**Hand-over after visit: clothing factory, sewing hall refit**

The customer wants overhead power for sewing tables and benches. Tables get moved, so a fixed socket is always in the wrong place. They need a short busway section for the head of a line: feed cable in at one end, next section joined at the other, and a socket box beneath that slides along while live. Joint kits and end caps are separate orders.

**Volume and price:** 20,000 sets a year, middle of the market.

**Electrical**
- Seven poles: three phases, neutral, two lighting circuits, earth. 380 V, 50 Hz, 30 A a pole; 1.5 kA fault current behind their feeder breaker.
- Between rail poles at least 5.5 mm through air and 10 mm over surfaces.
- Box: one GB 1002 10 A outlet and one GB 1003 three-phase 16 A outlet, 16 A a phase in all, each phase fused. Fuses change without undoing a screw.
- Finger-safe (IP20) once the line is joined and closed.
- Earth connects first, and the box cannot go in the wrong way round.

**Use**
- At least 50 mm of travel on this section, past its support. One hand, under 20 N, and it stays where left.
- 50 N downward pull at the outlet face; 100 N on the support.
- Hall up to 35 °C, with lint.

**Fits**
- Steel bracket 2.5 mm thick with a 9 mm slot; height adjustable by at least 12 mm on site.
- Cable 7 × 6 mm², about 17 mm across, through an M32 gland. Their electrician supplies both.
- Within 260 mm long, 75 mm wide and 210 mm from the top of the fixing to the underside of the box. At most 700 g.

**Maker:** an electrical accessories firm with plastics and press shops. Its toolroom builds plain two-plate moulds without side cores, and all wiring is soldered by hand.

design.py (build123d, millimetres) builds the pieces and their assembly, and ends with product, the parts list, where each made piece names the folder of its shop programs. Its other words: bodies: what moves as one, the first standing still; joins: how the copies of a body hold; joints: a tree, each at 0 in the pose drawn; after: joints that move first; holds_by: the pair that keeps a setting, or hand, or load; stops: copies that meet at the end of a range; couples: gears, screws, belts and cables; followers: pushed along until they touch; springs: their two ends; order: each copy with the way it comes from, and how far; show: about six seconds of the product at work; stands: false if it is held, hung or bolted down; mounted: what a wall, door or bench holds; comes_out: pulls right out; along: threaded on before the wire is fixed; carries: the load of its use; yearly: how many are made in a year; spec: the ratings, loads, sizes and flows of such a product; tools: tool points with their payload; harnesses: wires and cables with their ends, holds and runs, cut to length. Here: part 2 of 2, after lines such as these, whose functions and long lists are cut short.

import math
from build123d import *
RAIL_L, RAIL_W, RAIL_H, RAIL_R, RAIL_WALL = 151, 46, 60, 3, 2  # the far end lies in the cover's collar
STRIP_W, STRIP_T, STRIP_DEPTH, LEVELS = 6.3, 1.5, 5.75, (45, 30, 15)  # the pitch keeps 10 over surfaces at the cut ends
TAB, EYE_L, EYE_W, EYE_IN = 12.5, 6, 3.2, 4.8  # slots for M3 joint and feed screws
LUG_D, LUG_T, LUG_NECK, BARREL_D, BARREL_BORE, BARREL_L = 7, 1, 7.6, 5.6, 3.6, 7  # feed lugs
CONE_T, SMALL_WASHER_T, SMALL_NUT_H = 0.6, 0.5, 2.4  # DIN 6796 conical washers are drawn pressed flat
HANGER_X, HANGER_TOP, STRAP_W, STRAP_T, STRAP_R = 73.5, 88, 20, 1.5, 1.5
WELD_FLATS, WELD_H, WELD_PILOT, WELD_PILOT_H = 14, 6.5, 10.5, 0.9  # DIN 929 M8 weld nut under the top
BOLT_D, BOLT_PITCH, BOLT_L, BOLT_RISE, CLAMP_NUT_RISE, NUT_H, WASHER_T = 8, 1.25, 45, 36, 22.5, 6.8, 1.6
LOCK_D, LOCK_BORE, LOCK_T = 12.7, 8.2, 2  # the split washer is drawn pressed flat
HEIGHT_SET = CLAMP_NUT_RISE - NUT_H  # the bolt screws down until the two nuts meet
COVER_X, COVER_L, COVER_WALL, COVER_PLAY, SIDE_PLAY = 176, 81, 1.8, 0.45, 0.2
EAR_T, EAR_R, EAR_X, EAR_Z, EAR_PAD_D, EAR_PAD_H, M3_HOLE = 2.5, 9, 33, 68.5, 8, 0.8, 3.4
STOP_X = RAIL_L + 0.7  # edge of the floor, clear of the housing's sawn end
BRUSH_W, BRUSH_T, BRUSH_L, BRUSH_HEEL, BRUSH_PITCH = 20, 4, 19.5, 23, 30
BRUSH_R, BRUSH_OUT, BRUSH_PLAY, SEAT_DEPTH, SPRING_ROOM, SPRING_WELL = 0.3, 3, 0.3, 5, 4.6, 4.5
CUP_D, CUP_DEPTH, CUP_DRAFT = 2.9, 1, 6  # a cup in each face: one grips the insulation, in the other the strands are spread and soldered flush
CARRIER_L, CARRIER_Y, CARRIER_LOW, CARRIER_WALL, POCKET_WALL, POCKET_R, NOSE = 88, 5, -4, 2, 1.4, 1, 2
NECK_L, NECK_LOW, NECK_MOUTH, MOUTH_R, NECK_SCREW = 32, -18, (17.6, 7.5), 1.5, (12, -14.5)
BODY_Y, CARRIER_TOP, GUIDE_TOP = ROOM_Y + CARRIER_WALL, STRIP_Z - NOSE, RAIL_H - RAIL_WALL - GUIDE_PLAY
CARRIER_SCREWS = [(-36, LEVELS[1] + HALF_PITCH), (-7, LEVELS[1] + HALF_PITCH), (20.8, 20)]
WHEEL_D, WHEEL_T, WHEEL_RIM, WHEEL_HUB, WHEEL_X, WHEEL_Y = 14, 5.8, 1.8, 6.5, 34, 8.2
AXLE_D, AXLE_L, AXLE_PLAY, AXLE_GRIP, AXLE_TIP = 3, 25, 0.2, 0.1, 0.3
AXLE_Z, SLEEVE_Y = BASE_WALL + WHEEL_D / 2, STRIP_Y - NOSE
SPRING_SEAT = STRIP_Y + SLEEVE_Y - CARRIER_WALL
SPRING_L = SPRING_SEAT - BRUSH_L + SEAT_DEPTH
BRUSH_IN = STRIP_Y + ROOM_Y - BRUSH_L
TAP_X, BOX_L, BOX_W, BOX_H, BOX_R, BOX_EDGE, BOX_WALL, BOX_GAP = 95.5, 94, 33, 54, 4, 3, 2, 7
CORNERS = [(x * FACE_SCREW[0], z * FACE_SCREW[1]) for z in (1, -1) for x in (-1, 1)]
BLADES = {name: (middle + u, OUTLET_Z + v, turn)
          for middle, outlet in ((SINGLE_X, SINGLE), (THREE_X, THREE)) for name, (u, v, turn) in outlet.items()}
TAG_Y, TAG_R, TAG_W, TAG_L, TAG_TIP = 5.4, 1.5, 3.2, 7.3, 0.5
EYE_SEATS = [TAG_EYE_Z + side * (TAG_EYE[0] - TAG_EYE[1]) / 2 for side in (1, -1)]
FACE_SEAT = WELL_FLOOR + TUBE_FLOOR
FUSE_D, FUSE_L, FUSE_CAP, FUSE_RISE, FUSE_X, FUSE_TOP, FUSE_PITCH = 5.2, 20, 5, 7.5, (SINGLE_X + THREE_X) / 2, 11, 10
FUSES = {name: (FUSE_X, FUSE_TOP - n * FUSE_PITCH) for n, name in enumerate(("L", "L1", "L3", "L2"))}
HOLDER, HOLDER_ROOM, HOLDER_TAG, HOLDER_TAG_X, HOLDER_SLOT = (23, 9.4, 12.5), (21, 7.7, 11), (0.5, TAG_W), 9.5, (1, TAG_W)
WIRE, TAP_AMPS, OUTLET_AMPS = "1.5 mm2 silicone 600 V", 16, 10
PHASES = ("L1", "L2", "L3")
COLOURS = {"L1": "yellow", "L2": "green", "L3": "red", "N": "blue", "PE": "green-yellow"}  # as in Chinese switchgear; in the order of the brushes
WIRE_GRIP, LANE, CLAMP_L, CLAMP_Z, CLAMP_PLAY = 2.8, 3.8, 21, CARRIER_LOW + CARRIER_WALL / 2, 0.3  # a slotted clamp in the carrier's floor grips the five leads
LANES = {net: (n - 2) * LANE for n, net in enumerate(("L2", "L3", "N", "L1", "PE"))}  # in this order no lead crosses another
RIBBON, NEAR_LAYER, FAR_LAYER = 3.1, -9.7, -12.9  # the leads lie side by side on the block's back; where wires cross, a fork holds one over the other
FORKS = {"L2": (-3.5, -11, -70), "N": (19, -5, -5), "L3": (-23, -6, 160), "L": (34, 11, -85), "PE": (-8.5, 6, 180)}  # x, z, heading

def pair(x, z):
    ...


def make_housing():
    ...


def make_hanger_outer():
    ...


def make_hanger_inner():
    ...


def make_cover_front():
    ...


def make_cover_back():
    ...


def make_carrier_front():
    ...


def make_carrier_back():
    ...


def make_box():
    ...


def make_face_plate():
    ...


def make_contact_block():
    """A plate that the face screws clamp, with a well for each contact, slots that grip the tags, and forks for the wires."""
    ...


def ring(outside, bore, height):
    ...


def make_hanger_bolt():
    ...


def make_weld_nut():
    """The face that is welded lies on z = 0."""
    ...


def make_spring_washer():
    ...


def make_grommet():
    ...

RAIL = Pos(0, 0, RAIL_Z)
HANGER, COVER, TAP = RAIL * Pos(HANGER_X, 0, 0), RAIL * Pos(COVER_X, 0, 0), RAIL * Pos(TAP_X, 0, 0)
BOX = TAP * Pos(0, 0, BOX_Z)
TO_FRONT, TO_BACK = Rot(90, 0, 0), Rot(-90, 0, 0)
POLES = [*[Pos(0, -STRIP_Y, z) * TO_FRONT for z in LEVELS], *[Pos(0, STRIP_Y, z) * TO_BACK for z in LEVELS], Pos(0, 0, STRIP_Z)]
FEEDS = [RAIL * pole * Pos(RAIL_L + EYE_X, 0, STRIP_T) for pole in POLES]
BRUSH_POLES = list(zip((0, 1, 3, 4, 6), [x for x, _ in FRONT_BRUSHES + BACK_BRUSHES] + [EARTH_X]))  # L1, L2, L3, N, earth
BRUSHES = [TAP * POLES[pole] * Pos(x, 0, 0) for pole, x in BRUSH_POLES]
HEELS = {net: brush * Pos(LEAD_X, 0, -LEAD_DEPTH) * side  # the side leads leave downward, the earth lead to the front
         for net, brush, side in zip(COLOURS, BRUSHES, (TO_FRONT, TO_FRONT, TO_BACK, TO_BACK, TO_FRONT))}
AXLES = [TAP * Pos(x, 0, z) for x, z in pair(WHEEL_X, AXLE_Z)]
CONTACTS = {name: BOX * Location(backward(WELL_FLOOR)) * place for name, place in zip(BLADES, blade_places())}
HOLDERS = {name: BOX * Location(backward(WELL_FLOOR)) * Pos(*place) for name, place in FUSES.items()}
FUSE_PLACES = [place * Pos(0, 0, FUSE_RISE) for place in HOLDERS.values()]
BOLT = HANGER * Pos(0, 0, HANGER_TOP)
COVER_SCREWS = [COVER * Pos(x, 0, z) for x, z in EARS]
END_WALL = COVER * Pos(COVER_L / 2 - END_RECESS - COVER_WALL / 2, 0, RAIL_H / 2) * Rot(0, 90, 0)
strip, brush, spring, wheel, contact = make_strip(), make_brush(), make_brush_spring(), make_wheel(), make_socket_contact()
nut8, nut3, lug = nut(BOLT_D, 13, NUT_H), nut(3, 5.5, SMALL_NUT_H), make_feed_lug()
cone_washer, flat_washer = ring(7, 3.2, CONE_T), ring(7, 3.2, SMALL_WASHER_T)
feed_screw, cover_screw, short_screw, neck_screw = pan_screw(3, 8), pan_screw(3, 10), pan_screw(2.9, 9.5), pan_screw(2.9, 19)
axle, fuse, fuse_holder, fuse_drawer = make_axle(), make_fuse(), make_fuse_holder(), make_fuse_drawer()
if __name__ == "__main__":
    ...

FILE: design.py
    assembly = Compound(children=[
        RAIL * make_housing(),  # Housing-1
        *[RAIL * pole * strip for pole in POLES],  # Strip
        *[feed * lug for feed in FEEDS],  # Feed lug
        *[feed * Pos(0, 0, LUG_T) * cone_washer for feed in FEEDS],  # Feed washer
        *[feed * Pos(0, 0, LUG_T + CONE_T) * feed_screw for feed in FEEDS],  # Feed screw
        *[feed * Pos(0, 0, -STRIP_T - SMALL_WASHER_T) * flat_washer for feed in FEEDS],  # Nut washer
        *[feed * Pos(0, 0, -STRIP_T - SMALL_WASHER_T - SMALL_NUT_H) * nut3 for feed in FEEDS],  # Feed nut
        COVER * make_cover_front(),  # Cover front-1
        COVER * make_cover_back(),  # Cover back-1
        END_WALL * make_grommet(),  # Grommet-1
        *[ear * TO_BACK * Pos(0, 0, EAR_T + EAR_PAD_H) * cover_screw for ear in COVER_SCREWS],  # Cover screw
        *[ear * TO_FRONT * Pos(0, 0, EAR_T + EAR_PAD_H) * nut3 for ear in COVER_SCREWS],  # Cover nut
        HANGER * make_hanger_outer(),  # Hanger outer-1
        HANGER * make_hanger_inner(),  # Hanger inner-1
        BOLT * Pos(0, 0, -2 * STRAP_T) * Rot(0, 0, 30) * make_weld_nut(),  # Weld nut-1
        BOLT * Pos(0, 0, BOLT_RISE) * Rot(0, 0, 30) * make_hanger_bolt(),  # Hanger bolt-1
        *[BOLT * Pos(0, 0, z) * Rot(0, 0, turn) * nut8 for z, turn in ((0, 0), (CLAMP_NUT_RISE, 30))],  # Hanger nut
        BOLT * Pos(0, 0, CLAMP_NUT_RISE + NUT_H) * ring(16, 8.4, WASHER_T),  # Hanger washer-1
        BOLT * Pos(0, 0, CLAMP_NUT_RISE + NUT_H + WASHER_T) * make_spring_washer(),  # Spring washer-1
        TAP * make_carrier_front(),  # Carrier front-1
        TAP * make_carrier_back(),  # Carrier back-1
        *[place * brush for place in BRUSHES],  # Brush
        *[place * Pos(0, 0, -SPRING_SEAT) * spring for place in BRUSHES],  # Brush spring
        *[TAP * Pos(x, BODY_Y, z) * TO_BACK * short_screw for x, z in CARRIER_SCREWS],  # Carrier screw
        *[place * TO_BACK * Pos(0, 0, -AXLE_L / 2) * axle for place in AXLES],  # Axle
        *[place * side * Pos(0, 0, WHEEL_Y) * wheel for place in AXLES for side in (TO_FRONT, TO_BACK)],  # Wheel
        BOX * make_box(),  # Box-1
        *[TAP * Pos(x, CARRIER_Y, z) * TO_BACK * neck_screw for x, z in pair(*NECK_SCREW)],  # Neck screw
        BOX * make_contact_block(),  # Contact block-1
        *[place * contact for place in CONTACTS.values()],  # Socket contact
        BOX * make_face_plate(),  # Face plate-1
        *[place * fuse_holder for place in HOLDERS.values()],  # Fuse holder
        *[place * fuse_drawer for place in FUSE_PLACES],  # Fuse drawer
        FUSE_PLACES[0] * fuse,  # Outlet fuse-1
        *[place * fuse for place in FUSE_PLACES[1:]],  # Fuse
        *[BOX * Pos(x, FACE_SEAT, z) * TO_BACK * short_screw for x, z in CORNERS],  # Face screw
    ])


def copies(name, count):
    return [f"{name}-{n + 1}" for n in range(count)]


def point(place, x=0, y=0, z=0):
    return [round(v, 3) for v in (place * Pos(x, y, z)).position]


def outward(place):
    return [round(v) for v in place.z_axis.direction]


def put(names, way, travel=20):
    return {"put": [names] if isinstance(names, str) else names, "from": way, "travel": travel}


def heading(turn):
    """A way along the block's back, in degrees from +x toward +z."""
    return [round(v, 3) for v in Vector(1, 0, 0).rotate(Axis.Y, -turn)]


def in_carrier(*places):
    return [point(TAP, *place) for place in places]


def behind_block(layer, *places):
    return [point(BOX, x, layer, z) for x, z in places]


def out_of_neck(net, turn_off):
    """From the clamp through the neck's mouth, and side by side with the other leads down between the fuses' tags to where it turns off."""
    x = LANES[net] * RIBBON / LANE - FUSE_X / 2
    return in_carrier((LANES[net], 0, -8.5), (x, NEAR_LAYER, -16.5)) + behind_block(NEAR_LAYER, (x, turn_off))


def contact_tag(blade, turn, seat=0):
    """A wire is hooked through the eye and soldered; seat 0 is the eye's end next to the block, 1 its far end."""
    return {"on": f"Socket contact-{list(BLADES).index(blade) + 1}", "by": "solder", "at": point(CONTACTS[blade], y=TAG_Y, z=EYE_SEATS[seat]), "out": heading(turn)}


def fuse_tag(name, end, turn, seat=0):
    """The same for the tag at one end of a fuse holder; end counts along x."""
    return {"on": f"Fuse holder-{list(FUSES).index(name) + 1}", "by": "solder", "at": point(HOLDERS[name], x=-end * HOLDER_TAG_X, z=EYE_SEATS[seat]), "out": heading(turn)}


def fork_holds(*names):
    return {f"fork {name}": {"by": "Contact block-1", "at": point(BOX, x, FAR_LAYER, z), "along": heading(turn)} for name, (x, z, turn) in FORKS.items() if name in names}


def at_step(step, places):
    return {name: {**place, "after": step} for name, place in places.items()}


def dressed(*via):
    return {"via": list(via), "dressed": True}


def wire(net, start, end, amps=0):
    return [net, f"{start}.1", f"{end}.1", f"{WIRE} {COLOURS[net.split()[0]]}", amps]


UP, DOWN, FRONT, BACK, OPEN_END = [0, 0, 1], [0, 0, -1], [0, -1, 0], [0, 1, 0], [-1, 0, 0]
TRAVEL = STOP_X - CARRIER_L / 2 - TAP_X
FUSE_COPIES = ["Outlet fuse-1", *copies("Fuse", 3)]
GREY, LILAC, BOX_GREY, PAINT, EARTH = "#b5c6d6 plastic", "#b4bcd6 plastic", "#a6b3c1 plastic", "#b2c1dc paint", "#9acd32"

product = {
    "name": "Seven-pole lighting and power busway section with sliding tap-off",
    "yearly": 20000,
    "pieces": {
        "Housing": {"folder": "housing", "material": "PVC", "finish": GREY},
        "Strip": {"folder": "strip", "material": "copper ETP", "finish": "copper"},
        "Cover front": {"folder": "cover_front", "material": "ABS V0", "finish": LILAC},
        "Cover back": {"folder": "cover_back", "material": "ABS V0", "finish": LILAC},
        "Hanger outer": {"folder": "hanger_outer", "material": "steel DC01", "finish": PAINT},
        "Hanger inner": {"folder": "hanger_inner", "material": "steel DC01", "finish": PAINT},
        "Carrier front": {"folder": "carrier_front", "material": "PA6-GF30 V0", "finish": "dark grey plastic"},
        "Carrier back": {"folder": "carrier_back", "material": "PA6-GF30 V0", "finish": "dark grey plastic"},
        "Brush": {"folder": "brush", "material": "sintered bronze", "finish": "bronze"},
        "Brush spring": {"folder": "brush_spring", "material": "stainless steel 304", "finish": "stainless steel"},
        "Wheel": {"folder": "wheel", "material": "acetal (POM)", "finish": "white plastic"},
        "Axle": {"folder": "axle", "material": "cold-heading steel C10C", "finish": "zinc steel"},
        "Box": {"folder": "box", "material": "PC V0", "finish": BOX_GREY},  # the air round three fully loaded fuses reaches 90 C
        "Face plate": {"folder": "face_plate", "material": "PC V0", "finish": BOX_GREY},
        "Contact block": {"folder": "contact_block", "material": "PBT-GF30 V0", "finish": "black plastic"},
        "Socket contact": {"folder": "socket_contact", "material": "phosphor bronze", "finish": "tin"},
        "Fuse drawer": {"folder": "fuse_drawer", "material": "PBT-GF30 V0", "finish": BOX_GREY},
        "Feed lug": {"bought": "ring cable lug 6 mm2 M3", "material": "copper", "finish": "tin", "grams": 1.3},
        "Feed washer": {"bought": "conical spring washer DIN 6796 M3", "material": "spring steel", "finish": "zinc steel", "grams": 0.14},
        "Nut washer": {"bought": "ISO7089 M3"},
        "Feed screw": {"bought": "ISO7045 M3x8"},
        "Feed nut": {"bought": "ISO4032 M3"},
        "Grommet": {"bought": "blind membrane grommet M32", "material": "rubber", "finish": "grey rubber", "grams": 3.5},
        "Cover screw": {"bought": "ISO7045 M3x10"},
        "Cover nut": {"bought": "ISO4032 M3"},
        "Hanger bolt": {"bought": f"ISO4017 M8x{BOLT_L}"},
        "Hanger nut": {"bought": "ISO4032 M8"},
        "Weld nut": {"bought": "hexagon weld nut DIN 929 M8", "material": "mild steel S235", "finish": PAINT, "grams": 5.3,
                     "threads": [{"male": False, "d": BOLT_D, "pitch": BOLT_PITCH, "from": [0, 0, WELD_PILOT_H], "to": [0, 0, WELD_PILOT_H - WELD_H]}]},
        "Hanger washer": {"bought": "ISO7089 M8"},
        "Spring washer": {"bought": "split lock washer DIN 7980 M8", "material": "spring steel", "finish": "zinc steel", "grams": 1.1},
        "Carrier screw": {"bought": "TAPPING 2.9x9.5"},
        "Neck screw": {"bought": "TAPPING 2.9x19"},
        "Fuse": {"bought": "ceramic fuse 5x20 T 16 A 500 V", "material": "ceramic", "finish": "white ceramic", "grams": 1.1},  # with plated brass caps
        "Outlet fuse": {"bought": "ceramic fuse 5x20 T 10 A 500 V", "material": "ceramic", "finish": "white ceramic", "grams": 1.1},
        "Fuse holder": {"bought": "shrouded fuse holder 5x20 16 A 500 V with sprung clips and solder tags", "material": "PBT-GF30 V0", "finish": "black plastic", "grams": 2.5},  # clips and tags are metal
        "Face screw": {"bought": "TAPPING 2.9x9.5"},
    },
    "bodies": {
        "rail": ["Housing-1"],
        "bolt": ["Hanger bolt-1"],
        "tap-off": ["Carrier front-1", "Carrier back-1", "Box-1", "Contact block-1", "Face plate-1", *copies("Socket contact", 7), *copies("Brush spring", 5),
                    *copies("Carrier screw", 3), *copies("Neck screw", 2), *copies("Face screw", 4),
                    *copies("Fuse holder", 4), *copies("Fuse drawer", 4), *FUSE_COPIES],
        "clamp nut": ["Hanger nut-2", "Hanger washer-1", "Spring washer-1"],  # the washers rise with the nut, but need not turn
        **{f"brush {n}": [f"Brush-{n}"] for n in range(1, 6)},
        **{f"axle {n}": [f"Axle-{n}", f"Wheel-{2 * n - 1}", f"Wheel-{2 * n}"] for n in (1, 2)},
    },
    "joins": [
        ["Weld nut-1", "Hanger inner-1", "weld"],
        *[[fuse, f"Fuse holder-{n}", "snap"] for n, fuse in enumerate(FUSE_COPIES, 1)],
        *[[f"Wheel-{n + 1}", f"Axle-{n // 2 + 1}", "press"] for n in range(4)],
        # The housing lies on the feet, whose tongues hold it lengthwise
        ["Housing-1", "Hanger outer-1", "rests"], ["Housing-1", "Hanger inner-1", "rests"],
        ["Hanger washer-1", "Hanger nut-2", "rests"], ["Spring washer-1", "Hanger washer-1", "rests"],
    ],
    "joints": [
        {"name": "travel", "type": "slide", "on": "rail", "moves": "tap-off", "at": point(TAP, z=AXLE_Z), "axis": [1, 0, 0],
         "range": [-TAP_X - TAB - CARRIER_L / 2, TRAVEL], "comes_out": True, "holds_by": ["Brush-5", "Strip-7"]},  # all five brushes rub
        # The lower nut is slackened first; on site the bolt's head stays at its bracket and the rail rises
        {"name": "height", "type": "screw", "on": "rail", "moves": "bolt", "at": point(BOLT), "axis": UP, "pitch": BOLT_PITCH,
         "range": [round(-360 * HEIGHT_SET / BOLT_PITCH), 0], "holds_by": ["Hanger nut-1", "Hanger bolt-1"]},
        {"name": "clamp nut", "type": "screw", "on": "bolt", "moves": "clamp nut", "at": point(BOLT), "axis": UP, "pitch": BOLT_PITCH,
         "range": [round(360 * mm / BOLT_PITCH) for mm in (NUT_H - CLAMP_NUT_RISE, BOLT_RISE - CLAMP_NUT_RISE - NUT_H - WASHER_T - LOCK_T)]},
        *[{"name": f"brush {n}", "type": "slide", "on": "tap-off", "moves": f"brush {n}", "at": point(place), "axis": outward(place),
           "range": [-BRUSH_IN, BRUSH_OUT]} for n, place in enumerate(BRUSHES, 1)],
        *[{"name": f"axle {n}", "type": "hinge", "on": "tap-off", "moves": f"axle {n}", "at": point(place), "axis": BACK} for n, place in enumerate(AXLES, 1)],
    ],
    "stops": [{"joint": "travel", "at": TRAVEL, "between": ["Carrier front-1", "Cover front-1"]}],
    "couples": [{"follows": f"axle {n}", "drive": "travel", "friction": True, "between": [f"Wheel-{2 * n - 1}", "Housing-1"]} for n in (1, 2)],  # both wheels of an axle roll
    "followers": [{"joint": f"brush {n}", "between": [f"Brush-{n}", f"Strip-{pole + 1}"], "toward": 1} for n, (pole, _) in enumerate(BRUSH_POLES, 1)],
    "springs": [{"copy": f"Brush spring-{n}", "from": ["tap-off", point(place, z=-SPRING_SEAT)], "to": [f"brush {n}", point(place, z=SPRING_L - SPRING_SEAT)]}
                for n, place in enumerate(BRUSHES, 1)],
    "harnesses": [  # the 7 x 6 mm2 feed cable and its M32 gland are the fitter's
        # Each lead is soldered to its brush beforehand; its length from cup to clamp leaves slack for the whole stroke
        {"name": "Brush leads", "after": "Brush-4",
         "ends": {**{f"brush {net}": {"on": f"Brush-{n}", "by": "solder", "at": point(heel, z=-BRUSH_T / 2), "out": outward(heel)}
                     for n, (net, heel) in enumerate(HEELS.items(), 1)},
                  **at_step("@block", {"fuse L1 in": fuse_tag("L1", 1, 150), "fuse L2 in": fuse_tag("L2", 1, 180, 1), "fuse L3 in": fuse_tag("L3", 1, 170),
                                       "socket N": contact_tag("N", 210, 1), "socket E1": contact_tag("E1", 220)})},
         "holds": {**{f"cup {net}": {"by": f"Brush-{n}", "at": point(heel, z=(BRUSH_T - CUP_DEPTH) / 2), "along": outward(heel)}
                      for n, (net, heel) in enumerate(HEELS.items(), 1)},
                   **{f"clamp {net}": {"by": "Carrier front-1", "at": point(TAP, x, 0, CLAMP_Z), "along": DOWN} for net, x in LANES.items()},
                   **at_step("@block", fork_holds("L2", "N"))},
         "runs": [*[[f"brush {net}", 2.5, f"cup {net}"] for net in COLOURS],
                  ["cup L1", 47.5, *in_carrier((8, 1.5, 20)), "clamp L1"],
                  ["cup L2", 43, *in_carrier((-20, 0, 11)), "clamp L2"],
                  ["cup L3", 53.5, *in_carrier((-22.6, 0, 25.5), (-13, 0, 11)), "clamp L3"],
                  ["cup N", 32.5, *in_carrier((-3, 1.5, 13)), "clamp N"],
                  ["cup PE", 67, *in_carrier((27, -11, 38), (14, -8, 28)), "clamp PE"],
                  dressed("clamp L1", 36, *out_of_neck("L1", 5), "fuse L1 in"),
                  dressed("clamp L2", 46.5, *out_of_neck("L2", 2), "fork L2"), ["fork L2", 17, "fuse L2 in"],
                  dressed("clamp L3", 51, *out_of_neck("L3", -6.5), "fuse L3 in"),
                  dressed("clamp N", 53, *out_of_neck("N", 0), *behind_block(FAR_LAYER, (9, -4)), "fork N"), ["fork N", 17.5, *behind_block(FAR_LAYER, (28, -5.5)), "socket N"],
                  dressed("clamp PE", 49, *out_of_neck("PE", 7), *behind_block(NEAR_LAYER, (16, 3)), "socket E1")],
         "wires": [*[wire(net, f"brush {net}", f"fuse {net} in", TAP_AMPS) for net in PHASES],
                   wire("N", "brush N", "socket N", OUTLET_AMPS), wire("PE", "brush PE", "socket E1")]},
        {"name": "Fuse links", "after": "Fuse holder-4",  # from each fuse to its outlet; the 10 A fuse is fed from the fused L1 contact
         "ends": {"fuse L1 out": fuse_tag("L1", -1, 190, 1), "socket L1": contact_tag("L1", -30, 1),
                  "fuse L2 out": fuse_tag("L2", -1, 130), "socket L2": contact_tag("L2", -5),
                  "fuse L3 out": fuse_tag("L3", -1, 180, 1), "socket L3": contact_tag("L3", -55, 1),
                  "socket L1 tap": contact_tag("L1", 75), "fuse L in": fuse_tag("L", -1, 200),
                  "fuse L out": fuse_tag("L", 1, 40, 1), "socket L": contact_tag("L", 65)},
         "holds": fork_holds("L3", "L"),
         "runs": [["fuse L1 out", 6, "socket L1"], ["fuse L2 out", 11, "socket L2"], ["fuse L3 out", 14, "fork L3", 13, "socket L3"], ["socket L1 tap", 10, "fuse L in"],
                  ["fuse L out", 30.5, *behind_block(FAR_LAYER, (27, 19)), "fork L", 25.5, *behind_block(NEAR_LAYER, (27, -5)), "socket L"]],
         "wires": [*[wire(f"{net} fused", f"fuse {net} out", f"socket {net}", TAP_AMPS) for net in PHASES],
                   wire("L1 fused", "socket L1 tap", "fuse L in", OUTLET_AMPS), wire("L1 outlet", "fuse L out", "socket L", OUTLET_AMPS)]},
        {"name": "Earth link", "after": "@block",  # laid over the brush leads, and soldered together with the earth lead
         "ends": {"socket E1": contact_tag("E1", 240, 1), "socket E3": contact_tag("E3", -40, 1)},
         "holds": fork_holds("PE"),
         "runs": [["socket E1", 37.5, *behind_block(FAR_LAYER, (23, 7.5), (17, 5.5), (8, 6)), "fork PE", 16.5, *behind_block(FAR_LAYER, (-17, 6)), "socket E3"]],
         "wires": [wire("PE", "socket E1", "socket E3")]},
    ],
    "order": [
        {"put": ["Housing-1"]},
        put(copies("Strip", 7), OPEN_END, RAIL_L + TAB + 5),
        *[put(f"{name}-{n}", outward(feed)) for name in ("Feed lug", "Feed washer", "Feed screw") for n, feed in enumerate(FEEDS, 1)],
        *[put(f"{name}-{n}", [-v for v in outward(feed)], 6) for name in ("Nut washer", "Feed nut") for n, feed in enumerate(FEEDS, 1)],
        put("Cover back-1", BACK, 40), put("Grommet-1", FRONT, 30), put("Cover front-1", FRONT, 40),
        put(copies("Cover screw", 3), BACK), put(copies("Cover nut", 3), FRONT),
        {"group": "inner half", "steps": [{"put": ["Hanger inner-1"]}, put("Weld nut-1", DOWN)]},
        put("@inner half", FRONT, 40), put("Hanger outer-1", BACK, 40),
        {"group": "bolt", "steps": [{"put": ["Hanger bolt-1"]}, *[put(name, DOWN, BOLT_L) for name in ("Spring washer-1", "Hanger washer-1", "Hanger nut-2", "Hanger nut-1")]]},
        put("@bolt", UP),
        {"group": "carrier", "steps": [
            {"put": ["Carrier front-1"]},
            put(["Brush-1", "Brush-2", "Brush-5"], BACK), put(copies("Brush spring", 5), BACK), put(["Brush-3", "Brush-4"], BACK),
            put("Carrier back-1", BACK, 30), put(copies("Carrier screw", 3), BACK), put(copies("Axle", 2), BACK, AXLE_L + 5),
            put(["Wheel-1", "Wheel-3"], FRONT), put(["Wheel-2", "Wheel-4"], BACK)]},
        {"group": "block", "steps": [{"put": ["Contact block-1"]}, put(copies("Socket contact", 7), BACK, 30), put(copies("Fuse holder", 4), BACK, 30)]},
        *[{"group": f"fuse {n}", "steps": [{"put": [f"Fuse drawer-{n}"]}, put(fuse, OPEN_END)]} for n, fuse in enumerate(FUSE_COPIES, 1)],
        # Carrier and block lie in a nest, tags up, while the leads are soldered and pressed into the forks; the box then goes over both
        {"group": "tap-off", "steps": [
            {"put": ["@carrier"]}, put("@block", FRONT, 35), put("Box-1", FRONT, 35),
            put(copies("Neck screw", 2), BACK, 30), put("Face plate-1", BACK, 30), put(copies("Face screw", 4), BACK, 30),
            *[put(f"@fuse {n}", BACK, 25) for n in range(1, 5)]]},
        put("@tap-off", OPEN_END, TAP_X + TAB + BOX_L / 2),
    ],
    "show": [{"move": {"travel": TRAVEL}, "seconds": 1.2}, {"move": {"travel": -50}, "seconds": 2.8}, {"move": {"travel": 0}, "seconds": 2}],
    "stands": False,
    "mounted": ["Hanger bolt-1"],
    "carries": [{"on": ["Box-1"], "newtons": 50}],
    "spec": {
        "volts": 380, "amps": 30, "hz": 50, "ka": 1.5, "watts_lost": 12, "cooling": "AN", "grams": 675,  # 30 A in the rail, 16 A in the tap-off
        "ip": "IP20",  # once the next section's joint covers the bare tabs at the open end
        "mates": [["Cover front-1", "gland hole M32", point(END_WALL, z=COVER_WALL / 2), [1, 0, 0]], ["Hanger bolt-1", "M8"], ["Strip-1", "busway joint tab"],
                  ["Face plate-1", "GB 1002 socket 10 A"], ["Face plate-1", "GB 1003 socket 16 A"], ["Fuse holder-1", "holder 5x20"]],
        "swap": {"pull": OPEN_END, "grip": "Box-1", "live": False, "tools": False},
        "loads": [{"on": "Housing-1", "newtons": 100, "way": DOWN, "at": point(HANGER, z=RAIL_H)}],
    },
}
